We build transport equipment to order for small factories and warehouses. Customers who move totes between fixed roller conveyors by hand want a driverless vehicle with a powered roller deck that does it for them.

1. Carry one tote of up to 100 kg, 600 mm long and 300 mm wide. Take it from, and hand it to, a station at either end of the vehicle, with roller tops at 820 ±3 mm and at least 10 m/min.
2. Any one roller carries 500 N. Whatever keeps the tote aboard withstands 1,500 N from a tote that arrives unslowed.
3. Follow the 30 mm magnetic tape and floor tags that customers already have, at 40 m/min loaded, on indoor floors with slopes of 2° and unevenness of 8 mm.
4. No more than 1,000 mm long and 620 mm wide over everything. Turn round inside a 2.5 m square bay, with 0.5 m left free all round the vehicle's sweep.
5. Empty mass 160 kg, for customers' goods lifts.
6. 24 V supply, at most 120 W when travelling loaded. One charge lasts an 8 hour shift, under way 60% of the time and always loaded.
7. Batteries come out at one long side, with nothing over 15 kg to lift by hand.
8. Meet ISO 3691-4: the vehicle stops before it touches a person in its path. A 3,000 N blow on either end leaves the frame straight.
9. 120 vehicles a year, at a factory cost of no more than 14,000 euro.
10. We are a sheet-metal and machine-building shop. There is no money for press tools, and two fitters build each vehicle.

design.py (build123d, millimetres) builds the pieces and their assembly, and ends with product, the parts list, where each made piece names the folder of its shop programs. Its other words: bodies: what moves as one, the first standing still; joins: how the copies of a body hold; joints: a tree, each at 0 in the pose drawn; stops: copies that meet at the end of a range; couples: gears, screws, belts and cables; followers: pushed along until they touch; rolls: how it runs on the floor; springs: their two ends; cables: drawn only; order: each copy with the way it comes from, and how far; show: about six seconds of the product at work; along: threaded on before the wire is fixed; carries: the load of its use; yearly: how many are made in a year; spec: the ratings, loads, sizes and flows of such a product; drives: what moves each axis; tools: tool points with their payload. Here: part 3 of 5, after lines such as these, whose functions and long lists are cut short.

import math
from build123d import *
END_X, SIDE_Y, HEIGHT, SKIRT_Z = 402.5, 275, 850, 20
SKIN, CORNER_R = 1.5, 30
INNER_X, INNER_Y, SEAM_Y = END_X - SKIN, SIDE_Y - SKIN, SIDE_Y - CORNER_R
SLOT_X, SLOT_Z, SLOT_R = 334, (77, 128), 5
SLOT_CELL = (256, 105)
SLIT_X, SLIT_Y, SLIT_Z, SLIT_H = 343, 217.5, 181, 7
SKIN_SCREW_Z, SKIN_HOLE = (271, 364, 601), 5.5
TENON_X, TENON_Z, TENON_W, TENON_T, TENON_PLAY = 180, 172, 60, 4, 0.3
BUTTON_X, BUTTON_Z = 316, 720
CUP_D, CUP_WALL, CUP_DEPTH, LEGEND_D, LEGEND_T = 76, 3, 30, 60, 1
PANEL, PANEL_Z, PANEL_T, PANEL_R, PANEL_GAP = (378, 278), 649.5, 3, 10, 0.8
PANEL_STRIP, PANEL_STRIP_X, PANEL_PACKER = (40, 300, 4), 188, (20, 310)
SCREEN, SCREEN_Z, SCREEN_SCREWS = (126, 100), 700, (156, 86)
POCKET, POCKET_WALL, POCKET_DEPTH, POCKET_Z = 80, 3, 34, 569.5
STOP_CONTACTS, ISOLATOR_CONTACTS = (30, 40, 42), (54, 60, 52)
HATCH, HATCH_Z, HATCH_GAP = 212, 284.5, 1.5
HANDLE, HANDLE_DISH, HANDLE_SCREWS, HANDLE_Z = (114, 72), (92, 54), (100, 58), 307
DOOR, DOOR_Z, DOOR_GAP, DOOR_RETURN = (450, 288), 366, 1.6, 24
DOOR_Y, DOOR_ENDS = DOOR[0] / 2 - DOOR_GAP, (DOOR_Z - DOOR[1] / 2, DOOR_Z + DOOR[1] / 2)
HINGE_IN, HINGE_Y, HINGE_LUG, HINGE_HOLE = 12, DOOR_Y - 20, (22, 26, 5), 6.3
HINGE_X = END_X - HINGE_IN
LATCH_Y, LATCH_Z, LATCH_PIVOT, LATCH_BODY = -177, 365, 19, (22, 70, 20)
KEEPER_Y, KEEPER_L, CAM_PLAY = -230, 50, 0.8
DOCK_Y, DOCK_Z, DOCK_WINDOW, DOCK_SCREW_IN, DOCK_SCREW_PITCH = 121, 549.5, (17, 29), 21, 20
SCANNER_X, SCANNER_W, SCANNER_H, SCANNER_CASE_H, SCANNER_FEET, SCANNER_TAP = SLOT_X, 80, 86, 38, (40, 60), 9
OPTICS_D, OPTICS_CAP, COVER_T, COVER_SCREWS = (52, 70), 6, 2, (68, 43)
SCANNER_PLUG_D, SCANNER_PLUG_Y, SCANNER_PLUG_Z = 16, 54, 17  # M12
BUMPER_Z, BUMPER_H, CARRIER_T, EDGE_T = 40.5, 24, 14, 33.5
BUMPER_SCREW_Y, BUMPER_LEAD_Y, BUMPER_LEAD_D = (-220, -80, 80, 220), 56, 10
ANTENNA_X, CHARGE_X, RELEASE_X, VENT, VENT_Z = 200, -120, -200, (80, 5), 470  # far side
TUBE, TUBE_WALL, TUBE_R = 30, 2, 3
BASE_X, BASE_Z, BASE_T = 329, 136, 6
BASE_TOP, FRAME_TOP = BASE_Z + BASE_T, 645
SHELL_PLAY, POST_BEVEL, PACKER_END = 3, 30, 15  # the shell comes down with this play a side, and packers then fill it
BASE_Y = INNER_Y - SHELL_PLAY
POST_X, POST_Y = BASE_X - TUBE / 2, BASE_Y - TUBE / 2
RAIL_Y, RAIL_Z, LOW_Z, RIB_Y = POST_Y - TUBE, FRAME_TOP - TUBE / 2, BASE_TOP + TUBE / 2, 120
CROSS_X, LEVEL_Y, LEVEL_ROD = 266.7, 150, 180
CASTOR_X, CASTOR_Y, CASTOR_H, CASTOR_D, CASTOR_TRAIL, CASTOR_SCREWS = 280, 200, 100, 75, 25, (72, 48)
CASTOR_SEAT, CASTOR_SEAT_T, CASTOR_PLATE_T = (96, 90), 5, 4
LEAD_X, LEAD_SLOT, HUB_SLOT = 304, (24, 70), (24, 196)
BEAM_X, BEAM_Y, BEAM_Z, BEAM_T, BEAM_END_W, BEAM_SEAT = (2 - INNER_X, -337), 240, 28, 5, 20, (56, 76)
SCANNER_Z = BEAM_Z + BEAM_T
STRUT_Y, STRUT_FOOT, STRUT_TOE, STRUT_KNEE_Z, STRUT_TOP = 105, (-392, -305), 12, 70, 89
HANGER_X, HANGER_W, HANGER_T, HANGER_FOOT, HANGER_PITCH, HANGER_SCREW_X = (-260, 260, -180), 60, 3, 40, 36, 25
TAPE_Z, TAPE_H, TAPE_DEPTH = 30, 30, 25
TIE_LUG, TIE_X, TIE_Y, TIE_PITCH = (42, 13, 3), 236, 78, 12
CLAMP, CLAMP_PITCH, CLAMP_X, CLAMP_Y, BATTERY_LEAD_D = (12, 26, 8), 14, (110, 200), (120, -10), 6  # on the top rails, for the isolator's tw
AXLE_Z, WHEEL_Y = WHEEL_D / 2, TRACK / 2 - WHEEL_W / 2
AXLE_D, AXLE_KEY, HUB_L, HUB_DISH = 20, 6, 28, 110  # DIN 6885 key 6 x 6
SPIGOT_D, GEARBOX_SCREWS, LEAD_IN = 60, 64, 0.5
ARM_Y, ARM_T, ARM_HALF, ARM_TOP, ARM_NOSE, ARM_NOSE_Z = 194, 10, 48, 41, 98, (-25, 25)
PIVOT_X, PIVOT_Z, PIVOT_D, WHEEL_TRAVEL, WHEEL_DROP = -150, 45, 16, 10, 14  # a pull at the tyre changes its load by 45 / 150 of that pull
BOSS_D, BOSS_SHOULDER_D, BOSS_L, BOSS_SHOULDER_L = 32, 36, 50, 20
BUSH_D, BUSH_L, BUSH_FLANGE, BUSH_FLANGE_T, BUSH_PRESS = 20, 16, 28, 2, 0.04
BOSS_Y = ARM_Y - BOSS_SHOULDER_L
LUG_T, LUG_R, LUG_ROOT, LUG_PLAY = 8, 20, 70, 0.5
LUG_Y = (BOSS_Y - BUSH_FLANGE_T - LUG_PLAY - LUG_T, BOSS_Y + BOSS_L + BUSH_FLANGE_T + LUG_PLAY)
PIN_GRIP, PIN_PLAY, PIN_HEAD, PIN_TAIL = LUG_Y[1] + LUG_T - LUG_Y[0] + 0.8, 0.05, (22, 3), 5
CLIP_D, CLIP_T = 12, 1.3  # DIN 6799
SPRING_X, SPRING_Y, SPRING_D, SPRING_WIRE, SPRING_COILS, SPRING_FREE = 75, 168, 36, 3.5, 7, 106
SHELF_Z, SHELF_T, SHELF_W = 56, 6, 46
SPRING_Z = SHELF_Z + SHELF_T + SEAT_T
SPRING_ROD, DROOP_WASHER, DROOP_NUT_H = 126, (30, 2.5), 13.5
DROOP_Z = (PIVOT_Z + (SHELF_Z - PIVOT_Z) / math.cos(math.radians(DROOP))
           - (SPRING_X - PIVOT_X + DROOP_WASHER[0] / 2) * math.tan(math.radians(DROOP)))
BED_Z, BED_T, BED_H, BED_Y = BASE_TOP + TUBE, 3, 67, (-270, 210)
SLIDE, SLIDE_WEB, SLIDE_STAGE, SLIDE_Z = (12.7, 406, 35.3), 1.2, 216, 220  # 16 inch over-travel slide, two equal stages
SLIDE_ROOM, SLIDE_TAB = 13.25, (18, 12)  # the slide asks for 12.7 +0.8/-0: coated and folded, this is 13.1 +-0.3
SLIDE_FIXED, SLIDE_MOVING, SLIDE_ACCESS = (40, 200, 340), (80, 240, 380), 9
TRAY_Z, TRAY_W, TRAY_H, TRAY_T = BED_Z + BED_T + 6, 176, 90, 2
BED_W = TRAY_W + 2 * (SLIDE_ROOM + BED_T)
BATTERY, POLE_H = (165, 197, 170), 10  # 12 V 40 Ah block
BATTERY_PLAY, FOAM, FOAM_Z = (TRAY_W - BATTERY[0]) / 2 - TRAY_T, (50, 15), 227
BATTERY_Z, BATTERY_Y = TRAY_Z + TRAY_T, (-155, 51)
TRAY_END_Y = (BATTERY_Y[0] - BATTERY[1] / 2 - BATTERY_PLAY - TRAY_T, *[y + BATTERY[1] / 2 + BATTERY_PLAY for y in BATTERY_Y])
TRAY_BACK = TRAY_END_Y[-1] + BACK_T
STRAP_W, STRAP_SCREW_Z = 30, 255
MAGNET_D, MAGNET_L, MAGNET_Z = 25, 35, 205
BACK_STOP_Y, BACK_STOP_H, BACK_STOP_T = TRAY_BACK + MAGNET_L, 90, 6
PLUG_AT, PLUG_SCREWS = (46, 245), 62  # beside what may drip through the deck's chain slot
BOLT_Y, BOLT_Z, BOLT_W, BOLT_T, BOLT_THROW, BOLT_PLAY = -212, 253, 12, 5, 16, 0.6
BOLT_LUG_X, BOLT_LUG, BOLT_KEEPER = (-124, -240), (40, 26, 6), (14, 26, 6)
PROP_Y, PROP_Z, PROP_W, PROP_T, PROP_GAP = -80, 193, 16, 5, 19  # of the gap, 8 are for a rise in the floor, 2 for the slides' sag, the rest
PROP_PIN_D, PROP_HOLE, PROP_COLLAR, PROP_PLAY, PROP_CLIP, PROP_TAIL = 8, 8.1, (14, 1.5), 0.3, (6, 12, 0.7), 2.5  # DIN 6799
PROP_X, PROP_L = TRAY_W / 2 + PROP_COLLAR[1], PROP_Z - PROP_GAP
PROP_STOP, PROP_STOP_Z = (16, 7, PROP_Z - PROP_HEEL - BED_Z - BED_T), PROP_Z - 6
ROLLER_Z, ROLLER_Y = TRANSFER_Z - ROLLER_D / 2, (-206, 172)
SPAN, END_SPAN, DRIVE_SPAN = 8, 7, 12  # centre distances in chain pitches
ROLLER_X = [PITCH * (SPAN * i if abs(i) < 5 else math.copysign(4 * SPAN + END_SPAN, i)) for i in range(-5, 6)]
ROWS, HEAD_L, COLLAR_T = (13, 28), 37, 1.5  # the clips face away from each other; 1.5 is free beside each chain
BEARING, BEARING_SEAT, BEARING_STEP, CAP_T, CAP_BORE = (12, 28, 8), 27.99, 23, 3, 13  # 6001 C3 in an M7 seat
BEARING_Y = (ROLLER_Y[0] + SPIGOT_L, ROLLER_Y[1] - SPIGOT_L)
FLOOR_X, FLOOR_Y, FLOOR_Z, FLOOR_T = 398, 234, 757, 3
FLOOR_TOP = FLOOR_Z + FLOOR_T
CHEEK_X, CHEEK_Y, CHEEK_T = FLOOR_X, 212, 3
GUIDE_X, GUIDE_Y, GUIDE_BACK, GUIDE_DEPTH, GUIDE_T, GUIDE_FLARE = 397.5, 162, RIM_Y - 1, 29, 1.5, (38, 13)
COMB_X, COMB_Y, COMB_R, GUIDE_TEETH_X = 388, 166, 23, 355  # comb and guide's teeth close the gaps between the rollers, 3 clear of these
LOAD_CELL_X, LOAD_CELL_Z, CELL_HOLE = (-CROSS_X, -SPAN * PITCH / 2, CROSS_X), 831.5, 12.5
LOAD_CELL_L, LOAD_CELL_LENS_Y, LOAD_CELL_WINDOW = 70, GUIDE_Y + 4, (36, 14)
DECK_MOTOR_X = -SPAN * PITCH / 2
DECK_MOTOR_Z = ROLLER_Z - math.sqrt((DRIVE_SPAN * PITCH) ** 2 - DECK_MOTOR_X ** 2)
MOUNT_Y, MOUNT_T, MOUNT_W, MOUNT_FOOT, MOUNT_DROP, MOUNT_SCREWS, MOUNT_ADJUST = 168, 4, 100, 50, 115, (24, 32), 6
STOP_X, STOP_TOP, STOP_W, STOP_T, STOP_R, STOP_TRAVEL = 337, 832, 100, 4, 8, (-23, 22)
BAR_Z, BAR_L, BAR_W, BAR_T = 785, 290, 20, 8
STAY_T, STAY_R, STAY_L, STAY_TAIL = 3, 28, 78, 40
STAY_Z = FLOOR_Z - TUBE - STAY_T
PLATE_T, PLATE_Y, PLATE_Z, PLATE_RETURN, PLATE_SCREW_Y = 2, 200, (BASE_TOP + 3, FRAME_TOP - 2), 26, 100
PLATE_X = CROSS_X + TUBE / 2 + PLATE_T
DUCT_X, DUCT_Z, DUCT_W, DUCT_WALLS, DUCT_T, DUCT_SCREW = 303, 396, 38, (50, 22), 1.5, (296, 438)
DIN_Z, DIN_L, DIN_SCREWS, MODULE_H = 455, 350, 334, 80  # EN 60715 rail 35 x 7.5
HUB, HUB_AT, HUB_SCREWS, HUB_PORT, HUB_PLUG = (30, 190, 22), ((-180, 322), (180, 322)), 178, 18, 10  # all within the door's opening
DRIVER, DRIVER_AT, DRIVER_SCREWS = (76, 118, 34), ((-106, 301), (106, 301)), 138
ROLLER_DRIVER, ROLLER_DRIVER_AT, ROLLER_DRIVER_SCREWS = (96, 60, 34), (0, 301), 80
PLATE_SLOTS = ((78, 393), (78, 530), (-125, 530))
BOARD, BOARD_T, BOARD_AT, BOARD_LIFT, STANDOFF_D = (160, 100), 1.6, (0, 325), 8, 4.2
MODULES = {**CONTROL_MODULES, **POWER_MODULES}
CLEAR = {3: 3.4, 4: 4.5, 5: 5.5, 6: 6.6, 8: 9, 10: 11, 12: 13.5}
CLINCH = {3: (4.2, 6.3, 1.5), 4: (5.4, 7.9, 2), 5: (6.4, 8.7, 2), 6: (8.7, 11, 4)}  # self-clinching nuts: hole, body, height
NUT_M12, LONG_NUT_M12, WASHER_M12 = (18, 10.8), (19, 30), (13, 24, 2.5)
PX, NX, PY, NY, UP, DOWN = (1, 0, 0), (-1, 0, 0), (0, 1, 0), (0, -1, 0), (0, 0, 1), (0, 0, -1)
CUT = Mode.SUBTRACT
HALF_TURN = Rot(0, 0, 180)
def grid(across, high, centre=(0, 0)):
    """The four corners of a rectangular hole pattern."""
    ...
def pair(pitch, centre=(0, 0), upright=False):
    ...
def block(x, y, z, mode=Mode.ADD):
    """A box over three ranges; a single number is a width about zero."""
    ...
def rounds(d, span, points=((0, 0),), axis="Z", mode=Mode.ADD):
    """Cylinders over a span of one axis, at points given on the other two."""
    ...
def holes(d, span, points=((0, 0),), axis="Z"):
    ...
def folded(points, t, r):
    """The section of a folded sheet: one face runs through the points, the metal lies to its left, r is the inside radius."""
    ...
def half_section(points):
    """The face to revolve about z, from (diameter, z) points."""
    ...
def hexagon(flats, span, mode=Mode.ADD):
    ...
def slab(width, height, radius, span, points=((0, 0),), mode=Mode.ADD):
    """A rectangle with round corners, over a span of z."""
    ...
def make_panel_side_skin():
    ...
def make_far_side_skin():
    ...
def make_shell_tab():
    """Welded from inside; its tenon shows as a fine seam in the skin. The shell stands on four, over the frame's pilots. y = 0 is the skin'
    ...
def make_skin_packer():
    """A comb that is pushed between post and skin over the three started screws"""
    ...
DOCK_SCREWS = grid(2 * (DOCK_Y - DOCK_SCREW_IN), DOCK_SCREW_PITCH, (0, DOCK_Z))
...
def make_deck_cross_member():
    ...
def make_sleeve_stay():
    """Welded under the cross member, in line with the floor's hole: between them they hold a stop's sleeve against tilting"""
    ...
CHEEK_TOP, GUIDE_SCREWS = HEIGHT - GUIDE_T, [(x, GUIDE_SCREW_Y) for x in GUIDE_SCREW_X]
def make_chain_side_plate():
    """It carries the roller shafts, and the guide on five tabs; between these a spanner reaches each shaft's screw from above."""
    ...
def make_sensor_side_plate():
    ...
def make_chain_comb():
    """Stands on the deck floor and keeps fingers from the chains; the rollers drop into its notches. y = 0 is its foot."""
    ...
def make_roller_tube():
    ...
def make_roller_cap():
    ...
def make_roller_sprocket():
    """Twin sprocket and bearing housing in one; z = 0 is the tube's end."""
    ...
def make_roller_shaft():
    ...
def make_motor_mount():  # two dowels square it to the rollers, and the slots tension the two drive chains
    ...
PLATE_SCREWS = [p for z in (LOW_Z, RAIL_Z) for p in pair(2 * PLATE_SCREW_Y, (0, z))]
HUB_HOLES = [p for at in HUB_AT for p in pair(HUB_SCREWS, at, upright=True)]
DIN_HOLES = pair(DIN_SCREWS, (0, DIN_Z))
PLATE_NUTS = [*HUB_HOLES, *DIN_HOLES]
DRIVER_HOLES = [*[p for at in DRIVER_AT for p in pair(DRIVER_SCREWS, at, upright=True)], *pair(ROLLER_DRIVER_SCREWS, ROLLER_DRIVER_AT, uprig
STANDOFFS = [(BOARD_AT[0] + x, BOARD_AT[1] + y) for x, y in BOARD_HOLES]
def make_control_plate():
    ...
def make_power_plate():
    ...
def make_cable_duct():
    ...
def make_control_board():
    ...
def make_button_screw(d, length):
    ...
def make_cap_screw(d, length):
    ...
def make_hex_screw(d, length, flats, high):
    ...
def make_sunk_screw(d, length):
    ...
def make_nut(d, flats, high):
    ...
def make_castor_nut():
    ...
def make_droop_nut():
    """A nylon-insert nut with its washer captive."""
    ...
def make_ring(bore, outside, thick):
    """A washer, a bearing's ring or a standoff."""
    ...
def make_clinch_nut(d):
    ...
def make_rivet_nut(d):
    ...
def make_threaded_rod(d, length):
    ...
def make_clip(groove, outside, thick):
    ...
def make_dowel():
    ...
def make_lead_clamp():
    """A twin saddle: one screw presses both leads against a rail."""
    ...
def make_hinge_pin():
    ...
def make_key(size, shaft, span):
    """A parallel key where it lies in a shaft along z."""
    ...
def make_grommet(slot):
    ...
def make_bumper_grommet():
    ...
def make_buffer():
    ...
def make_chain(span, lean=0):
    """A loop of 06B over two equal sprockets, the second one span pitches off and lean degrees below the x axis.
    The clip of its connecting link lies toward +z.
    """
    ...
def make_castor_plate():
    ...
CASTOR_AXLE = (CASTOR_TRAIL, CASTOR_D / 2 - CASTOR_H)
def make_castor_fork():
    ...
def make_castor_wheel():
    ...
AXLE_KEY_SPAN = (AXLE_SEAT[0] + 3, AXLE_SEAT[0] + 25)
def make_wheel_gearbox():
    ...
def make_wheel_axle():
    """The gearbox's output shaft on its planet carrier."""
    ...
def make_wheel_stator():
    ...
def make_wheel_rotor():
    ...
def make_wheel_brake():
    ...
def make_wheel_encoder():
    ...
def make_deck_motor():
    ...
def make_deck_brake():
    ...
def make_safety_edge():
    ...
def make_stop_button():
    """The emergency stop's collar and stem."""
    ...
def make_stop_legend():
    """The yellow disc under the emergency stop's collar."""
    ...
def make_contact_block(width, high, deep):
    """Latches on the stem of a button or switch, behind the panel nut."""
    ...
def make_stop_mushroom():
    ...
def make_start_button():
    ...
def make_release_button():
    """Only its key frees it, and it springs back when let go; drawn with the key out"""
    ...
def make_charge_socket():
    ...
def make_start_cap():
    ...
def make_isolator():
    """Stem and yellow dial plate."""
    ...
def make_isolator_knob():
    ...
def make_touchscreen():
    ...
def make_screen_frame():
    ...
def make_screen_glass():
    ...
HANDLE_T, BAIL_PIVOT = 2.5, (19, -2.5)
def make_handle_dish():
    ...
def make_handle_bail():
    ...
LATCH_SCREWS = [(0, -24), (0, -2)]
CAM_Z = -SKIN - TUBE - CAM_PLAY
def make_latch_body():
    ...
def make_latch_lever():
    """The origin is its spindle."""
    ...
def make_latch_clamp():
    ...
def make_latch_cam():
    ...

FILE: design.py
def make_docking_sensor():
    """The origin is the middle of its window; the two screws lie toward -x."""
    with BuildPart() as sensor:
        block((-DOCK_SCREW_IN - 6, 11), 36, (-20, 0))
        block(DOCK_WINDOW[0] - 2, DOCK_WINDOW[1] - 2, (0, 0.5))
        holes(3, (-8, 0), pair(DOCK_SCREW_PITCH, (-DOCK_SCREW_IN, 0), upright=True))
    return sensor.part


PHOTOCELL_L = 24


def make_photocell():
    with BuildPart() as cell:
        revolve(half_section([(0, 1.5), (11, 1.5), (12, 2), (16, 2), (17, 0), (12, 0), (12, -14), (11, -14), (11, -PHOTOCELL_L), (0, -PHOTOCELL_L)]), Axis.Z)
    return cell.part


LOAD_CELL_SPAN = (CHEEK_Y - LOAD_CELL_LENS_Y - LOAD_CELL_L, CHEEK_Y - LOAD_CELL_LENS_Y)


def make_load_photocell():
    """Its two nuts bring the lens up to the guide's window"""
    back, lens = LOAD_CELL_SPAN
    with BuildPart() as cell:
        revolve(half_section([(0, lens), (10, lens), (10, lens - 3), (12, lens - 4), (12, back + 10), (10, back + 10), (10, back), (0, back)]), Axis.Z)
    return cell.part


def make_antenna():
    with BuildPart() as antenna:
        revolve(half_section([(0, 5), (44, 5), (50, 0), (12, 0), (12, -14), (0, -14)]), Axis.Z)
    return antenna.part


COVER_TOP, COVER_SCREW_Z = SCANNER_CASE_H + COVER_T, SCANNER_CASE_H + 0.8


def make_scanner():
    """The case, drawn with the angled plug in the keyed M12 socket at its side."""
    with BuildPart() as scanner:
        slab(SCANNER_W, SCANNER_W, 3, (0, SCANNER_CASE_H))
        rounds(SCANNER_PLUG_D, (-SCANNER_PLUG_Y - SCANNER_PLUG_D / 2, 0), [(SCANNER_X - LEAD_X, SCANNER_PLUG_Z)], "Y")
        holes(5, (0, SCANNER_TAP), grid(*SCANNER_FEET))
    return scanner.part


def make_scanner_head():
    """The optics cover; the beam sweeps level, half way up its cone."""
    neck, top = OPTICS_D
    with BuildPart() as head:
        slab(SCANNER_W, SCANNER_W, 3, (SCANNER_CASE_H, COVER_TOP))
        revolve(half_section([(0, COVER_TOP), (neck, COVER_TOP), (top, SCANNER_H - OPTICS_CAP), (top, SCANNER_H), (0, SCANNER_H)]), Axis.Z)
        chamfer(head.edges().sort_by(Axis.Z)[-1], 2)
        holes(5, (COVER_SCREW_Z, COVER_TOP), grid(*COVER_SCREWS))
    return head.part


def make_cover_screw():
    """The head of one of the four screws in the scanner's cover."""
    with BuildPart() as screw:
        rounds(4.5, (0, 1.6))
        fillet(screw.edges().sort_by(Axis.Z)[-1], 0.8)
        hexagon(1.5, (0.6, 1.6), CUT)
    return screw.part


def make_corner_lamp():
    with BuildPart() as lamp:
        block(30, 12, (0, 6))
    return lamp.part


# ================================================================ bought: electrics
def make_floor_sensor(length, depth):
    """A tape sensor or tag reader; x = 0 is the face on its hanger."""
    with BuildPart() as sensor:
        slab(depth, length, 3, (-TAPE_H / 2, TAPE_H / 2), [(-depth / 2, 0)])
        holes(4, (-10, 0), pair(HANGER_PITCH), "X")
    return sensor.part


TERMINALS, POLE_TOP = {"plus": (-55, 75), "minus": (55, 75)}, BATTERY[2] + POLE_H
FUSE_END, FUSE_LUG = 33, 4


def make_battery():
    """Two grips are sunk into its lid, one on each side of the strap."""
    top = BATTERY[2]
    with BuildPart() as battery:
        slab(*BATTERY[:2], 5, (0, top))
        slab(90, 44, 6, (top - 24, top), pair(84, upright=True), CUT)
        for _, y in pair(84, upright=True):
            block(90, (y - 6, y + 6), (top - 6, top))
        rounds(16, (BATTERY[2], POLE_TOP), TERMINALS.values())
        holes(6, (BATTERY[2], POLE_TOP), TERMINALS.values())
    return battery.part


def make_battery_pad():
    """5 thick, drawn as squeezed by 30%: it takes up the scatter of the battery's case. At 33 N a pad, four drag on their film with 30 N."""
    with BuildPart() as pad:
        block(*FOAM, (0, BATTERY_PLAY))
    return pad.part


def make_battery_fuse():
    """The origin is the pole that it is screwed to."""
    with BuildPart() as fuse:
        block(22, (-11, FUSE_END), (0, FUSE_LUG))
        block(22, (12, FUSE_END), (FUSE_LUG, 18))
        holes(CLEAR[6], (0, FUSE_LUG))
    return fuse.part


# The members of a telescopic slide, with their ball races drawn solid: x = 0 is the face on the bed, y = 0 the front end.
SLIDE_STOP, SLIDE_STOP_Z = (100, 106), (4.3, 6.8)

SLIDE_CATCH = (SLIDE_STOP[1] + SLIDE_STAGE, SLIDE_STOP[1] + SLIDE_STAGE + 6)


def make_slide_outer():
    _, length, high = SLIDE
    with BuildPart() as member:
        block((0, 9), (0, length), high)
        block((SLIDE_WEB, 7.8), (0, length - 2), high - 2 * SLIDE_WEB, CUT)
        block((7.8, 9), (0, length), 28, CUT)
        block((SLIDE_WEB, 3.5), SLIDE_STOP, SLIDE_STOP_Z)
        holes(CLEAR[4], (0, SLIDE_WEB), [(y, 0) for y in SLIDE_FIXED], "X")
        holes(SLIDE_ACCESS, (0, SLIDE_WEB), [(y, 0) for y in SLIDE_MOVING], "X")
    return member.part


def make_slide_middle():
    length = SLIDE[1] - 2
    with BuildPart() as member:
        block((1.3, 7.7), (0, length), 32.7)
        block((7.7, 11), (0, length), 24)
        block((1.3, 4), (0, length), 18, CUT)
        block((5.2, 9.8), (0, length - 2), 21.6, CUT)
        block((9.8, 11), (0, length), 17.2, CUT)
        block((1.7, 4), SLIDE_CATCH, SLIDE_STOP_Z)
        block((5.2, 8), SLIDE_STOP, SLIDE_STOP_Z)
        holes(SLIDE_ACCESS, (4, 5.2), [(y, 0) for y in (*SLIDE_FIXED, *SLIDE_MOVING)], "X")
    return member.part


def make_slide_inner():
    """It has 2 mm of travel to spare when the drawer is on its magnet. Its three sprung tabs, drawn as pulled up to the tray, take up the side room."""
    length, web = SLIDE[1] - 6, (SLIDE[0] - SLIDE_WEB, SLIDE[0])
    with BuildPart() as member:
        block((5.3, 9.7), (0, length), 21.4)
        block((9.7, web[1]), (0, length), 17)
        block((5.3, web[0]), (0, length), 14, CUT)
        block((5.6, web[0]), SLIDE_CATCH, SLIDE_STOP_Z)
        for y in SLIDE_MOVING:
            along = (y - SLIDE_TAB[0] / 2, y + SLIDE_TAB[0] / 2)
            block((web[1], SLIDE_ROOM), along, SLIDE_TAB[1])
            block((web[0], SLIDE_ROOM - SLIDE_WEB), along, SLIDE_TAB[1], CUT)
        holes(CLEAR[4], (web[0], SLIDE_ROOM), [(y, 0) for y in SLIDE_MOVING], "X")
        holes(SLIDE_ACCESS, web, [(y, 0) for y in SLIDE_FIXED], "X")
    return member.part


def make_pot_magnet():
    with BuildPart() as magnet:
        rounds(MAGNET_D, (0, MAGNET_L))
        holes(6, (0, 9))
    return magnet.part


CONNECTOR, SOCKET_NOSE, SOCKET_L, PLUG_L, PLUG_FLANGE = (46, 28), (40, 22), (12, 24), 21, 10
POLES, PILOT_POLES = ((8, 11), (6, -11)), pair(10, upright=True)  # the unequal pins key it


def make_battery_socket():
    """The live half, on the drawer: its contacts lie sunk in the nose, out of a finger's reach."""
    shoulder, tip = SOCKET_L
    with BuildPart() as socket:
        slab(PLUG_SCREWS + 14, 22, 4, (0, 4))
        block(*CONNECTOR, (0, shoulder))
        block(*SOCKET_NOSE, SOCKET_L)
        chamfer(socket.faces().sort_by(Axis.Z)[-1].edges(), 2)
        for d, x in POLES:
            holes(d + 0.1, (shoulder, tip), [(-x, 0)])
        holes(2.1, (shoulder, tip), PILOT_POLES)
        holes(CLEAR[4], (0, 4), pair(PLUG_SCREWS))
    return socket.part


def make_battery_plug():
    """The vehicle's half: the pins stand in a shroud, and the two short pilot pins part first."""
    with BuildPart() as plug:
        slab(PLUG_SCREWS + 14, 22, 4, (0, PLUG_FLANGE))
        block(*CONNECTOR, (0, PLUG_L))
        block(SOCKET_NOSE[0] + 1, SOCKET_NOSE[1] + 1, (PLUG_FLANGE, PLUG_L), CUT)
        for d, x in POLES:
            rounds(d, (PLUG_FLANGE, PLUG_L - 1), [(x, 0)])
        rounds(2, (PLUG_FLANGE, PLUG_L - 6), PILOT_POLES)
        holes(4, (0, PLUG_FLANGE), pair(PLUG_SCREWS))
    return plug.part


def make_din_rail():
    with BuildPart() as rail:
        section = folded([(-17.5, 6.5), (-13.5, 6.5), (-13.5, 0), (13.5, 0), (13.5, 6.5), (17.5, 6.5)], 1, 0.5)
        extrude(Plane.YZ * section, amount=DIN_L / 2, both=True)
        holes(CLEAR[4], (0, 1), pair(DIN_SCREWS))
    return rail.part


def make_module(name):
    """A case that clips on the rail, with a terminal step at top and bottom."""
    _, width, depth = MODULES[name]
    with BuildPart() as module:
        block(width, MODULE_H, (3.5, 52))
        block(width, 45, (52, depth))
        block(width, 33.8, (3.5, 7.5), CUT)
        block(width, 35, (6.5, 7.5), CUT)
        with BuildSketch(Plane.XY.offset(52)):
            with GridLocations(9, MODULE_H - 18, int(width // 9), 2):
                Circle(2.5)
        extrude(amount=-4, mode=CUT)
    return module.part


HUB_PORTS = [HUB_PORT * (4 - i) for i in range(9)]  # from the top: three inputs or outputs, their supply, bus in and out, three more
PORT_Z = LEAD_X - PLATE_X


def make_sensor_hub():
    """Nine keyed M8 sockets that face the door, drawn with their plugs."""
    width, length, depth = HUB
    with BuildPart() as hub:
        slab(width, length, 4, (0, 6))
        slab(width, length - 24, 3, (0, depth))
        rounds(10, (depth, depth + HUB_PLUG), [(0, y) for y in HUB_PORTS])
        holes(CLEAR[4], (0, 6), pair(HUB_SCREWS, upright=True))
    return hub.part


def make_driver(size, screws):
    """A motor driver on its heat-spreading foot, with plug-in terminals at top and bottom."""
    width, high, depth = size
    with BuildPart() as driver:
        slab(width, screws + 12, 3, (0, 3))
        block(width, high, (3, depth))
        block(width - 14, high + 10, (PORT_Z - 6, PORT_Z + 6))
        with BuildSketch(Plane.XY.offset(depth)):
            with GridLocations(8, 0, int(width // 8) - 1, 1):
                Rectangle(4, high - 20)
        extrude(amount=-4, mode=CUT)
        holes(CLEAR[4], (0, 3), pair(screws, upright=True))
    return driver.part


# ================================================================ assembly
def at(point, way=UP, across=None):
    """The place that puts a piece's origin at the point and its z along the way."""
    return Plane(point, x_dir=across or (PY if way[0] else PX), z_dir=way).location


def ends(*places):
    """The places, then the same at the other end or side."""
    return [*places, *[HALF_TURN * p for p in places]]


def sides(*spots):
    """Places on the +y side from (point, way), then their mirror images; a piece's x stays along the vehicle."""
    return [at((x, s * y, z), (a, s * b, c)) for s in (1, -1) for (x, y, z), (a, b, c) in spots]


def spread(place, points, z=0, flip=False):
    """Places at points of a face, for screws that point into it (or, flipped, out of it)."""
    return [place * at((x, y, z), DOWN if flip else UP) for x, y in points]


HERE = Location()
SIDE_FACE, END_FACE = at((0, -SIDE_Y, 0), NY), at((-END_X, 0, 0), NX, NY)  # on both, y is the height above the floor
PANEL_BACK = SIDE_FACE * Pos(0, PANEL_Z, -PANEL_T)
POCKET_SEAT = SIDE_FACE * Pos(0, POCKET_Z, -PANEL_T - POCKET_DEPTH)
CUP_SEAT = SIDE_FACE * Pos(-BUTTON_X, BUTTON_Z, -SKIN - CUP_DEPTH)
SCREEN_SEAT = SIDE_FACE * Pos(0, SCREEN_Z, -PANEL_T)
HANDLE_SEAT = SIDE_FACE * Pos(0, HANDLE_Z, 0)
START_SEAT = SIDE_FACE * Pos(BUTTON_X, BUTTON_Z, 0)
ANTENNA_SEAT, CHARGE_SEAT, RELEASE_SEAT = (HALF_TURN * SIDE_FACE * Pos(x, BUTTON_Z, 0) for x in (ANTENNA_X, CHARGE_X, RELEASE_X))
LATCH_SEAT = END_FACE * Pos(-LATCH_Y, LATCH_Z, 0)
LATCH_SPINDLE = LATCH_SEAT * Pos(0, LATCH_PIVOT, 0)
CORNERS = ends(at((CORNER_R - END_X, SEAM_Y, SLIT_Z), DOWN, NX), at((CORNER_R - END_X, -SEAM_Y, SLIT_Z), UP, NX))
LAMP_SEAT = at(((CORNER_R - 16) / 2, (CORNER_R - 16) / 2, 0), (-1, -1, 0), (1, -1, 0))
SLOT_CELLS = ends(*[at((-SLOT_X, s * SLOT_CELL[0], SLOT_CELL[1]), NX) for s in (-1, 1)])
LOAD_CELLS = [HALF_TURN * at((x, CHEEK_Y, LOAD_CELL_Z), NY) for x in LOAD_CELL_X]
CASTORS = [Pos(x, y, CASTOR_H) for x, y in grid(2 * CASTOR_X, 2 * CASTOR_Y)]
HANGERS = [Pos(x, 0, BASE_Z) * Rot(0, 0, 180 * (x > 0)) for x in HANGER_X]
SENSOR_SEAT = Pos(0, 0, TAPE_Z + TAPE_H / 2 - BASE_Z)
FLANGES, WHEELS = (sides(((0, y, AXLE_Z), PY)) for y in (ARM_Y, WHEEL_Y))
SPRING_AT = lambda z, way=UP: ((SPRING_X, SPRING_Y, z), way)
PIVOT_AT = lambda y, way=PY: ((PIVOT_X, y, PIVOT_Z), way)
STAYS = ends(*[at((x, y, STAY_Z + STAY_T / 2), (0, 0, math.copysign(1, y))) for x, y in STOP_POSTS])
SLEEVES = ends(*spread(HERE, STOP_POSTS, STAY_Z))
ROLLER_AT = lambda y, way=PY: [at((x, y, ROLLER_Z), way) for x in ROLLER_X]
BEARINGS = [p for near, far in zip(ROLLER_AT(BEARING_Y[0], NY), ROLLER_AT(BEARING_Y[1])) for p in (near, far)]
DECK_MOTOR = at((DECK_MOTOR_X, MOUNT_Y - MOUNT_T, DECK_MOTOR_Z), PY)
PINION_AT = lambda z: at((DECK_MOTOR_X, ROLLER_Y[1] + z, DECK_MOTOR_Z), PY)
LOOP_AT = lambda i, row, toward=PX: at((ROLLER_X[i], ROLLER_Y[1] + ROWS[row], ROLLER_Z), (NY, PY)[row], toward)
LOOPS = (1, 2, 3, 5, 6, 7, 8)  # each joins that roller to the next; the motor's two loops bridge the gap at 4
CONTROL = at((-PLATE_X, 0, 0), NX, NY)
POWER = HALF_TURN * CONTROL
ON_RAIL = lambda plate, name: plate * Pos(MODULES[name][0], DIN_Z, 0)
SOCKET_SEAT, PLUG_SEAT = at((PLUG_AT[0], TRAY_BACK, PLUG_AT[1]), PY, NX), at((PLUG_AT[0], BACK_STOP_Y, PLUG_AT[1]), NY)
BACK_STOP = at((0, BACK_STOP_Y + BACK_STOP_T, 0), NY)
SLIDES = [Pos(0, BED_Y[0], SLIDE_Z) * Rot(0, angle, 0) * Pos(BED_T - BED_W / 2, 0, 0) for angle in (0, 180)]
ON_SLIDES = lambda x, along, way: [slide * at((x, y, 0), way) for slide in SLIDES for y in along]
BY_PROPS = lambda x, y, z, across=NY: [at((s * x, y, z), (s, 0, 0), across) for s in (-1, 1)]
PROP_RESTS = [at((s * (PROP_X + PROP_T / 2 + 1), PROP_Y - PROP_L + 4, BED_Z + BED_T), UP, PY) for s in (-1, 1)]
CLAMPS = [*[at((x, TUBE / 2 - RAIL_Y, RAIL_Z), PY) for x in CLAMP_X], *[at((CROSS_X - TUBE / 2, -y, RAIL_Z), NX) for y in CLAMP_Y]]
BATTERY_FACES = [at((dx * BATTERY[0] / 2, y + dy * BATTERY[1] / 2, FOAM_Z), (dx, dy, 0)) for y in BATTERY_Y for dx, dy, _ in (NX, PX, NY, PY)]
FUSE_SEAT = Pos(0, BATTERY_Y[0], BATTERY_Z) * Pos(*TERMINALS["plus"], POLE_TOP)
STOP_FACE_X = STOP_T - BAR_W / 2 - STOP_X
MOUNT_SEAT = Pos(DECK_MOTOR_X, MOUNT_Y, FLOOR_Z)
SKIN_SCREWS = [p for z in SKIN_SCREW_Z for p in pair(2 * POST_X, (0, z))]
STRAP_SCREWS = [at((s * (TRAY_W / 2 + TRAY_T), y, STRAP_SCREW_Z), (s, 0, 0)) for s in (-1, 1) for y in BATTERY_Y]
DUCT_SCREWS = ends(*[at((s * DUCT_SCREW[0], PLATE_Y + DUCT_T, DUCT_SCREW[1]), PY) for s in (-1, 1)])
LEVEL_FACES = ((RAIL_Z - TUBE / 2, DOWN), (FRAME_TOP, UP), (FLOOR_Z - TUBE, DOWN), (FLOOR_TOP, UP))

if __name__ == "__main__":
    m3x6, m3x8, m3x10 = (make_button_screw(3, n) for n in (6, 8, 10))
    m4x5, m4x6, m4x8, m4x10, m4x12, m4x16 = (make_button_screw(4, n) for n in (5, 6, 8, 10, 12, 16))
    m5x6, m5x8, m5x12, m5x25 = (make_button_screw(5, n) for n in (6, 8, 12, 25))
    m6x12, m6x20 = make_button_screw(6, 12), make_button_screw(6, 20)
    sunk_m3x8, sunk_m4x8, sunk_m5x20, sunk_m6x20 = (make_sunk_screw(*size) for size in ((3, 8), (4, 8), (5, 20), (6, 20)))
    cap_m5x65, cap_m8x20, hex_m8x16 = make_cap_screw(5, 65), make_cap_screw(8, 20), make_hex_screw(8, 16, 13, 5.3)
    clinch = {d: make_clinch_nut(d) for d in CLINCH}
    panel_nut, cell_nut = make_nut(22, 27, 4), make_nut(12, 18, 6)
    docking_sensor = make_docking_sensor()
    copies = lambda piece, places: [place * piece for place in places]

    assembly = Compound(children=[
        Pos(0, 0, BASE_Z) * make_base_plate(),  # Base plate-1
        *copies(make_castor_seat(), CASTORS),  # Castor seat
        *copies(make_pivot_lug(), [at((PIVOT_X, s * (y + LUG_T / 2) + LUG_T / 2, PIVOT_Z), NY) for s in (1, -1) for y in LUG_Y]),  # Pivot lug
        *copies(make_tie_lug(), [at((TIE_X, s * TIE_Y, BASE_Z - TIE_LUG[1] / 2), PX) for s in (-1, 1)]),  # Tie lug
        *copies(make_bumper_strut(), ends(*[at((0, s * STRUT_Y, 0), NY) for s in (-1, 1)])),  # Bumper strut
        *copies(make_bumper_beam(), ends(Pos(0, 0, BEAM_Z))),  # Bumper beam
        *copies(make_shell_pilot(), spread(HERE, PILOTS, BASE_TOP)),  # Shell pilot
        *copies(make_bolt_lug(), [at((x, BOLT_Y, BOLT_Z), PX) for x in BOLT_LUG_X]),  # Bolt lug
        *copies(make_low_cross_tube(), ends(Pos(-CROSS_X, 0, LOW_Z))),  # Low cross tube
        *copies(make_rib(), ends(Pos(0, -RIB_Y, LOW_Z))),  # Rib
        *copies(make_post(), ends(*[Pos(s * POST_X, -POST_Y, BASE_TOP) for s in (-1, 1)])),  # Post
        *copies(make_long_rail(), ends(Pos(0, -RAIL_Y, RAIL_Z))),  # Long rail
        *copies(make_cross_rail(), ends(Pos(-CROSS_X, 0, RAIL_Z))),  # Cross rail
        *copies(make_crush_sleeve(), [p for z in (FRAME_TOP, FLOOR_Z) for p in spread(HERE, LEVEL_AT, z - TUBE)]),  # Crush sleeve
        *copies(make_rivet_nut(4), ends(*spread(SIDE_FACE, SKIN_SCREWS, BASE_Y - SIDE_Y))),  # Skin nut
        *copies(make_rivet_nut(5), ends(*spread(CONTROL, PLATE_SCREWS, -PLATE_T))),  # Plate nut
        *copies(make_rivet_nut(4), CLAMPS),  # Clamp nut
        *copies(make_lead_clamp(), CLAMPS),  # Lead clamp
        *copies(m4x16, [p * Pos(0, 0, CLAMP[2]) for p in CLAMPS]),  # Clamp screw
        Pos(0, 0, BED_Z) * make_drawer_bed(),  # Drawer bed-1
        BACK_STOP * make_back_stop(),  # Back stop-1
        *copies(make_grommet(LEAD_SLOT), [p * Rot(0, 0, 90) for p in spread(POWER, PLATE_SLOTS)]),  # Lead grommet
        *copies(make_grommet(HUB_SLOT), spread(HERE, pair(2 * LEAD_X), BASE_TOP)),  # Hub grommet

        *copies(make_castor_plate(), CASTORS),  # Castor plate
        *copies(make_castor_fork(), CASTORS),  # Castor fork
        *copies(make_castor_wheel(), [p * at((CASTOR_AXLE[0], 0, CASTOR_AXLE[1]), PY) for p in CASTORS]),  # Castor wheel
        *copies(cap_m8x20, [s for p in CASTORS for s in spread(p, grid(*CASTOR_SCREWS), -CASTOR_PLATE_T, True)]),  # Castor screw
        *copies(make_castor_nut(), [s for p in CASTORS for s in spread(p, grid(*CASTOR_SCREWS), CASTOR_SEAT_T)]),  # Castor nut
        *copies(make_sensor_hanger(), HANGERS),  # Sensor hanger
        *copies(m5x8, spread(HERE, HANGER_SCREWS, BASE_Z - HANGER_T, True)),  # Hanger screw
        *copies(make_floor_sensor(165, TAPE_DEPTH), [p * SENSOR_SEAT for p in HANGERS[:2]]),  # Tape sensor
        HANGERS[2] * SENSOR_SEAT * make_floor_sensor(100, 60),  # Tag reader-1
        *copies(m4x12, [p * SENSOR_SEAT * at((HANGER_T, y, 0), PX) for p in HANGERS for y, _ in pair(HANGER_PITCH)]),  # Sensor screw

        *copies(make_swing_arm(), [at((0, y, AXLE_Z), PY) for y in (ARM_Y, -ARM_Y - ARM_T)]),  # Swing arm
        *copies(make_pivot_boss(), sides(PIVOT_AT(BOSS_Y))),  # Pivot boss
        *copies(make_spring_shelf(), [at((SPRING_X, s * SPRING_Y, SHELF_Z), UP, (s, 0, 0)) for s in (1, -1)]),  # Spring shelf
        *copies(make_pivot_bush(), sides(PIVOT_AT(BOSS_Y - BUSH_FLANGE_T), PIVOT_AT(BOSS_Y + BOSS_L + BUSH_FLANGE_T, NY))),  # Pivot bush
        *copies(make_pivot_pin(), sides(PIVOT_AT(LUG_Y[0]))),  # Pivot pin
        *copies(make_clip(CLIP_D, 23, CLIP_T), [at((PIVOT_X, s * (LUG_Y[0] + PIN_GRIP + 0.05), PIVOT_Z), (0, s, 0), UP) for s in (1, -1)]),  # Pin clip
        *copies(make_lower_spring_seat(), sides(SPRING_AT(SHELF_Z + SHELF_T))),  # Lower spring seat
        *copies(make_upper_spring_seat(), sides(SPRING_AT(BASE_Z, DOWN))),  # Upper spring seat
        *copies(make_wheel_spring(), sides(SPRING_AT(SPRING_Z))),  # Wheel spring
        *copies(make_threaded_rod(10, SPRING_ROD), sides(SPRING_AT(BASE_TOP + 2))),  # Spring rod
        *copies(make_droop_nut(), sides(SPRING_AT(DROOP_Z, DOWN))),  # Droop nut
        *copies(make_buffer(), sides(((*BUFFERS[1], BASE_Z), DOWN))),  # Buffer
        *copies(make_wheel_gearbox(), FLANGES),  # Wheel gearbox
        *copies(make_wheel_axle(), FLANGES),  # Wheel axle
        *copies(make_wheel_stator(), [p * HALF_TURN for p in FLANGES]),  # Wheel stator
        *copies(make_wheel_rotor(), FLANGES),  # Wheel rotor
        *copies(make_wheel_brake(), FLANGES),  # Wheel brake
        *copies(make_wheel_encoder(), FLANGES),  # Wheel encoder
        *copies(m6x20, [s for p in FLANGES for s in spread(p, grid(GEARBOX_SCREWS, GEARBOX_SCREWS), ARM_T)]),  # Gearbox screw
        *copies(make_key(AXLE_KEY, AXLE_D, AXLE_KEY_SPAN), FLANGES),  # Wheel key
        *copies(make_wheel_hub(), WHEELS),  # Wheel hub
        *copies(make_wheel_tread(), WHEELS),  # Wheel tread
        *copies(make_ring(9, 32, 4), [p * Pos(0, 0, HUB_L) for p in WHEELS]),  # Wheel washer
        *copies(cap_m8x20, [p * Pos(0, 0, HUB_L + 4) for p in WHEELS]),  # Wheel screw

        *copies(make_slide_outer(), SLIDES),  # Slide outer
        *copies(make_slide_middle(), SLIDES),  # Slide middle
        *copies(make_slide_inner(), SLIDES),  # Slide inner
        *copies(clinch[4], ON_SLIDES(-BED_T, SLIDE_FIXED, NX)),  # Bed nut
        *copies(m4x6, ON_SLIDES(SLIDE_WEB, SLIDE_FIXED, PX)),  # Bed screw
        *copies(clinch[4], ON_SLIDES(SLIDE_ROOM + TRAY_T, SLIDE_MOVING, PX)),  # Tray nut
        *copies(m4x5, ON_SLIDES(SLIDE_ROOM - SLIDE_WEB, SLIDE_MOVING, NX)),  # Tray screw
        BACK_STOP * Pos(0, MAGNET_Z, BACK_STOP_T) * make_pot_magnet(),  # Drawer magnet-1
        BACK_STOP * at((0, MAGNET_Z, 0), DOWN) * m6x12,  # Magnet screw-1
        PLUG_SEAT * make_battery_plug(),  # Battery plug-1
        *copies(m4x16, spread(PLUG_SEAT, pair(PLUG_SCREWS), -BACK_STOP_T, True)),  # Plug screw
        Pos(0, BOLT_Y, BOLT_Z) * make_drawer_bolt(),  # Drawer bolt-1
        Pos(BOLT_SCREW_X, BOLT_Y, BOLT_Z + BOLT_T) * make_cap_screw(4, 6),  # Bolt screw-1
        at((-TRAY_W / 2, BOLT_Y + BOLT_W / 2 + BOLT_PLAY, BOLT_Z + BOLT_T / 2), NY) * make_bolt_keeper(),  # Bolt keeper-1
        Pos(0, 0, TRAY_Z) * make_battery_tray(),  # Battery tray-1
        *copies(make_tray_end(), [at((0, y + TRAY_T, 0), NY) for y in TRAY_END_Y[:2]]),  # Tray end
        at((0, TRAY_BACK, 0), NY) * make_tray_back(),  # Tray back-1
        *copies(make_prop_pin(), BY_PROPS(TRAY_W / 2, PROP_Y, PROP_Z)),  # Prop pin
        *copies(make_prop_stop(), [*BY_PROPS(TRAY_W / 2, PROP_Y + (PROP_W + PROP_STOP[0]) / 2, PROP_STOP_Z), *PROP_RESTS]),  # Prop stop
        *copies(make_drawer_prop(), [at((s * (PROP_X + PROP_T / 2), PROP_Y, PROP_Z), NX, NY) for s in (-1, 1)]),  # Drawer prop
        *copies(make_clip(*PROP_CLIP), BY_PROPS(TRAY_W / 2 + PROP_GRIP + 0.05, PROP_Y, PROP_Z, DOWN)),  # Prop clip
        SIDE_FACE * Pos(0, HATCH_Z, -TRAY_T) * make_battery_hatch(),  # Battery hatch-1
        HANDLE_SEAT * make_handle_dish(),  # Handle dish-1
        HANDLE_SEAT * make_handle_bail(),  # Handle bail-1
        *copies(sunk_m3x8, spread(HANDLE_SEAT, grid(*HANDLE_SCREWS), HANDLE_T)),  # Handle screw
        *copies(clinch[3], spread(HANDLE_SEAT, grid(*HANDLE_SCREWS), -TRAY_T, True)),  # Handle nut
        *copies(make_battery_pad(), BATTERY_FACES),  # Battery pad
        *copies(make_battery(), [Pos(0, y, BATTERY_Z) for y in BATTERY_Y]),  # Battery
        FUSE_SEAT * make_battery_fuse(),  # Battery fuse-1
        FUSE_SEAT * Pos(0, 0, FUSE_LUG) * m6x12,  # Fuse screw-1
        *copies(make_battery_strap(), [Pos(0, y, BATTERY_Z + BATTERY[2]) for y in BATTERY_Y]),  # Battery strap
        *copies(clinch[5], [p * at((0, 0, -2 * TRAY_T), DOWN) for p in STRAP_SCREWS]),  # Strap nut
        *copies(m5x6, STRAP_SCREWS),  # Strap screw

        SOCKET_SEAT * make_battery_socket(),  # Battery socket-1
        *copies(m4x8, spread(SOCKET_SEAT, pair(PLUG_SCREWS), 4)),  # Socket screw

        CONTROL * make_control_plate(),  # Control plate-1
        POWER * make_power_plate(),  # Power plate-1
        *copies(m5x12, ends(*spread(CONTROL, PLATE_SCREWS))),  # Plate screw
        *copies(make_cable_duct(), ends(Pos(0, PLATE_Y, DUCT_Z))),  # Cable duct
        *copies(clinch[4], spread(CONTROL, PLATE_NUTS, -PLATE_T, True)),  # Control plate nut
        *copies(clinch[4], spread(POWER, [*PLATE_NUTS, *DRIVER_HOLES], -PLATE_T, True)),  # Power plate nut
        *copies(clinch[4], [p * at((0, 0, -DUCT_T - PLATE_T), DOWN) for p in DUCT_SCREWS]),  # Duct nut
        *copies(m4x6, DUCT_SCREWS),  # Duct screw
        *copies(make_din_rail(), ends(CONTROL * Pos(0, DIN_Z, 0))),  # DIN rail
        *copies(m4x6, ends(*spread(CONTROL, DIN_HOLES, 1))),  # Rail screw
        *copies(make_sensor_hub(), ends(*spread(CONTROL, HUB_AT))),  # Sensor hub
        *copies(m4x10, ends(*spread(CONTROL, HUB_HOLES, 6))),  # Hub screw
        *copies(make_ring(3, STANDOFF_D, BOARD_LIFT + PLATE_T), spread(CONTROL, STANDOFFS, -PLATE_T)),  # Standoff
        CONTROL * Pos(*BOARD_AT, BOARD_LIFT) * make_control_board(),  # Control board-1
        *copies(m3x6, spread(CONTROL, STANDOFFS, BOARD_LIFT + BOARD_T)),  # Board screw
        ON_RAIL(CONTROL, "Battery guard") * make_module("Battery guard"),  # Battery guard-1
        ON_RAIL(CONTROL, "Stabiliser") * make_module("Stabiliser"),  # Stabiliser-1
        ON_RAIL(CONTROL, "Edge monitor") * make_module("Edge monitor"),  # Edge monitor-1
        ON_RAIL(CONTROL, "Safety relay") * make_module("Safety relay"),  # Safety relay-1
        ON_RAIL(CONTROL, "Radio") * make_module("Radio"),  # Radio-1
        ON_RAIL(CONTROL, "Sounder") * make_module("Sounder"),  # Sounder-1
        ON_RAIL(POWER, "Safety terminals") * make_module("Safety terminals"),  # Safety terminals-1
        ON_RAIL(POWER, "Brake relay") * make_module("Brake relay"),  # Brake relay-1
        ON_RAIL(POWER, "Charge fuse") * make_module("Charge fuse"),  # Charge fuse-1
        ON_RAIL(POWER, "Main fuse") * make_module("Main fuse"),  # Main fuse-1
        ON_RAIL(POWER, "Main block") * make_module("Main block"),  # Main block-1
        ON_RAIL(POWER, "Contactor") * make_module("Contactor"),  # Contactor-1
        ON_RAIL(POWER, "Drive block") * make_module("Drive block"),  # Drive block-1
        ON_RAIL(POWER, "Logic breaker") * make_module("Logic breaker"),  # Logic breaker-1
        *copies(make_driver(DRIVER, DRIVER_SCREWS), spread(POWER, DRIVER_AT)),  # Wheel driver
        POWER * Pos(*ROLLER_DRIVER_AT, 0) * make_driver(ROLLER_DRIVER, ROLLER_DRIVER_SCREWS),  # Roller driver-1
        *copies(m4x8, spread(POWER, DRIVER_HOLES, 3)),  # Driver screw

        HERE * make_panel_side_skin(),  # Panel side skin-1
        HALF_TURN * make_far_side_skin(),  # Far side skin-1
        *copies(make_end_skin(), ends(Pos(-END_X, 0, 0))),  # End skin
        *copies(make_skirt(), ends(Pos(-END_X, 0, 0))),  # Skirt
        *copies(make_slot_roof(), ends(HERE)),  # Slot roof
        *copies(make_slot_floor(), ends(HERE)),  # Slot floor
        *copies(make_rim(), ends(Pos(0, 0, HEIGHT - SKIN))),  # Rim
        *copies(make_shell_tab(), ends(*spread(HERE, pair(2 * TENON_X, (0, -INNER_Y)), TENON_Z))),  # Shell tab
        *copies(make_button_cup(), ends(CUP_SEAT)),  # Button cup
        *copies(make_cup_floor(), ends(CUP_SEAT * Pos(0, 0, -SKIN))),  # Cup floor
        *copies(make_panel_packer(), spread(PANEL_BACK, pair(PANEL[0] + PANEL_PACKER[0] + 6))),  # Panel packer
        *copies(make_panel_strip(), [PANEL_BACK * Rot(0, 0, a) * Pos(PANEL_STRIP_X, 0, -PANEL_STRIP[2]) for a in (180, 0)]),  # Panel strip
        *copies(make_hinge_lug(), ends(Pos(-HINGE_X, HINGE_Y, DOOR_ENDS[0] - HINGE_LUG[2]), Pos(-HINGE_X, HINGE_Y, DOOR_ENDS[1]))),  # Hinge lug
        *copies(make_latch_keeper(), ends(Pos(TUBE / 2 - INNER_X, KEEPER_Y, LATCH_Z + LATCH_PIVOT))),  # Latch keeper
        *copies(m4x12, ends(*spread(SIDE_FACE, SKIN_SCREWS))),  # Skin screw
        *copies(make_skin_packer(), ends(*[at((s * POST_X, SHELL_PLAY / 2 - INNER_Y, 0), (0, s, 0), (-s, 0, 0)) for s in (-1, 1)])),  # Skin packer

        *copies(make_door(), ends(Pos(-END_X, 0, 0))),  # Door
        *copies(make_ring(6.4, 12, DOOR_GAP), ends(at((-HINGE_X, HINGE_Y, DOOR_ENDS[0])))),  # Hinge washer
        *copies(make_hinge_pin(), ends(at((-HINGE_X, HINGE_Y, DOOR_ENDS[0] + 4)), at((-HINGE_X, HINGE_Y, DOOR_ENDS[1] - 4), DOWN))),  # Hinge pin
        *copies(make_latch_body(), ends(LATCH_SEAT)),  # Latch body
        *copies(make_latch_lever(), ends(LATCH_SPINDLE)),  # Latch lever
        *copies(make_latch_clamp(), ends(LATCH_SEAT)),  # Latch clamp
        *copies(m4x10, ends(*spread(LATCH_SEAT, LATCH_SCREWS, -LATCH_BODY[2] - 3, True))),  # Latch screw
        *copies(make_latch_cam(), ends(LATCH_SPINDLE)),  # Latch cam
        *copies(make_cap_screw(5, 10), ends(LATCH_SPINDLE * at((0, 0, CAM_Z - 4), DOWN))),  # Cam screw
        *copies(make_ring(5.3, 10, 1), ends(LATCH_SPINDLE * at((0, 0, CAM_Z - 3), DOWN))),  # Cam washer
        *copies(make_light_guide(), CORNERS),  # Light guide
        *copies(make_corner_lamp(), [p * LAMP_SEAT for p in CORNERS]),  # Corner lamp
        *copies(docking_sensor, ends(END_FACE * Pos(-DOCK_Y, DOCK_Z, -SKIN) * HALF_TURN)),  # Docking emitter
        *copies(docking_sensor, ends(END_FACE * Pos(DOCK_Y, DOCK_Z, -SKIN))),  # Docking receiver
        *copies(m3x8, ends(*spread(END_FACE, DOCK_SCREWS))),  # Docking screw
        *copies(make_scanner(), ends(Pos(-SCANNER_X, 0, SCANNER_Z))),  # Scanner
        *copies(make_scanner_head(), ends(Pos(-SCANNER_X, 0, SCANNER_Z))),  # Scanner head
        *copies(make_cover_screw(), ends(*spread(HERE, grid(*COVER_SCREWS, (-SCANNER_X, 0)), SCANNER_Z + COVER_SCREW_Z))),  # Cover screw
        *copies(m5x12, ends(*spread(HERE, SCANNER_SCREWS, BEAM_Z, True))),  # Scanner screw
        *copies(make_bumper_carrier(), ends(Pos(-END_X, 0, BUMPER_Z))),  # Bumper carrier
        *copies(make_safety_edge(), ends(Pos(-END_X - CARRIER_T, 0, BUMPER_Z))),  # Safety edge
        *copies(m5x25, ends(*[at((-INNER_X, y, BUMPER_Z), PX) for y in BUMPER_SCREW_Y])),  # Bumper screw
        *copies(make_bumper_grommet(), ends(at((-INNER_X, BUMPER_LEAD_Y, BUMPER_Z), PX))),  # Bumper grommet
        *copies(make_photocell(), SLOT_CELLS),  # Slot photocell
        *copies(cell_nut, [p * at((0, 0, -SKIN), DOWN) for p in SLOT_CELLS]),  # Slot cell nut
        *copies(make_stop_legend(), ends(CUP_SEAT)),  # Stop legend
        *copies(make_stop_button(), ends(CUP_SEAT)),  # Stop button
        *copies(make_stop_mushroom(), ends(CUP_SEAT)),  # Stop mushroom
        *copies(make_contact_block(*STOP_CONTACTS), ends(CUP_SEAT)),  # Stop contacts
        START_SEAT * make_start_button(),  # Start button-1
        START_SEAT * Pos(0, 0, 1) * make_ring(17.5, 23, 1.5),  # Start ring-1
        START_SEAT * make_start_cap(),  # Start cap-1
        *copies(panel_nut, [p * at((0, 0, -SKIN), DOWN) for p in (*ends(CUP_SEAT), START_SEAT, POCKET_SEAT, CHARGE_SEAT, RELEASE_SEAT)]),  # Panel nut
        CHARGE_SEAT * make_charge_socket(),  # Charge socket-1
        RELEASE_SEAT * make_release_button(),  # Release button-1
        ANTENNA_SEAT * make_antenna(),  # Antenna-1
        ANTENNA_SEAT * at((0, 0, -SKIN), DOWN) * cell_nut,  # Antenna nut-1
        PANEL_BACK * make_control_panel(),  # Control panel-1
        POCKET_SEAT * make_switch_pocket(),  # Switch pocket-1
        POCKET_SEAT * Pos(0, 0, -SKIN) * make_pocket_floor(),  # Pocket floor-1
        POCKET_SEAT * make_isolator(),  # Isolator-1
        POCKET_SEAT * make_isolator_knob(),  # Isolator knob-1
        POCKET_SEAT * make_contact_block(*ISOLATOR_CONTACTS),  # Isolator contacts-1
        SCREEN_SEAT * make_touchscreen(),  # Touchscreen-1
        SCREEN_SEAT * make_screen_frame(),  # Screen frame-1
        SCREEN_SEAT * make_screen_glass(),  # Screen glass-1
        *copies(m3x10, spread(SCREEN_SEAT, grid(*SCREEN_SCREWS), PANEL_T)),  # Screen screw
        *copies(sunk_m4x8, spread(PANEL_BACK, PANEL_SCREWS, PANEL_T)),  # Panel screw

        *copies(make_threaded_rod(12, LEVEL_ROD), spread(HERE, LEVEL_AT, FLOOR_TOP + 16)),  # Levelling rod
        *copies(make_ring(*WASHER_M12), [at((*p, z), way) for z, way in LEVEL_FACES for p in LEVEL_AT]),  # Levelling washer
        *copies(make_nut(12, *NUT_M12), [at((*p, z), way) * Pos(0, 0, WASHER_M12[2]) for z, way in LEVEL_FACES[:3] for p in LEVEL_AT]),  # Levelling nut
        *copies(make_nut(12, *LONG_NUT_M12), spread(HERE, LEVEL_AT, FLOOR_TOP + WASHER_M12[2])),  # Lifting nut
        Pos(0, 0, FLOOR_Z) * make_deck_floor(),  # Deck floor-1
        *copies(make_deck_cross_member(), ends(Pos(-CROSS_X, 0, FLOOR_Z - TUBE / 2))),  # Deck cross member
        *copies(make_sleeve_stay(), STAYS),  # Sleeve stay
        at((0, COMB_Y + GUIDE_T, FLOOR_TOP), NY) * make_chain_comb(),  # Chain comb-1
        HERE * make_chain_side_plate(),  # Chain side plate-1
        HALF_TURN * make_sensor_side_plate(),  # Sensor side plate-1
        *copies(m5x8, spread(HERE, twice(CHEEK_SCREWS), FLOOR_Z, True)),  # Side plate screw
        *copies(clinch[5], spread(HERE, twice(CHEEK_SCREWS), FLOOR_TOP + CHEEK_T)),  # Side plate nut
        *copies(clinch[4], spread(HERE, twice(GUIDE_SCREWS), CHEEK_TOP - CHEEK_T, True)),  # Guide nut
        *copies(make_load_photocell(), LOAD_CELLS),  # Load photocell
        *copies(cell_nut, [*LOAD_CELLS, *[p * at((0, 0, -CHEEK_T), DOWN) for p in LOAD_CELLS]]),  # Load cell nut
        *copies(make_roller_tube(), ROLLER_AT(ROLLER_Y[0])),  # Roller tube
        *copies(make_roller_cap(), ROLLER_AT(ROLLER_Y[0], NY)),  # Roller cap
        *copies(make_roller_sprocket(), ROLLER_AT(ROLLER_Y[1])),  # Roller sprocket
        *copies(make_roller_shaft(), ROLLER_AT(0)),  # Roller shaft
        *copies(make_ring(BEARING[0], 17.1, BEARING[2]), BEARINGS),  # Bearing inner ring
        *copies(make_ring(17.7, BEARING[1], BEARING[2]), BEARINGS),  # Bearing outer ring
        *copies(hex_m8x16, [*ROLLER_AT(-CHEEK_Y - CHEEK_T, NY), *ROLLER_AT(CHEEK_Y + CHEEK_T)]),  # Shaft screw
        *copies(make_chain(SPAN), [LOOP_AT(i, (i + (i > 4)) % 2) for i in LOOPS]),  # Chain
        *copies(make_chain(END_SPAN), [LOOP_AT(0, 0), LOOP_AT(9, 0)]),  # End chain
        *copies(make_chain(DRIVE_SPAN, math.degrees(math.acos(SPAN / 2 / DRIVE_SPAN))), [LOOP_AT(4, 0), LOOP_AT(5, 1, NX)]),  # Drive chain
        MOUNT_SEAT * make_motor_mount(),  # Motor mount-1
        *copies(clinch[6], spread(MOUNT_SEAT, MOUNT_HOLES, -MOUNT_T, True)),  # Mount nut
        *copies(make_dowel(), spread(MOUNT_SEAT, MOUNT_DOWELS, -MOUNT_T)),  # Mount dowel
        *copies(m6x12, spread(MOUNT_SEAT, MOUNT_HOLES, FLOOR_T)),  # Mount screw
        DECK_MOTOR * make_deck_motor(),  # Deck motor-1
        DECK_MOTOR * make_deck_brake(),  # Deck brake-1
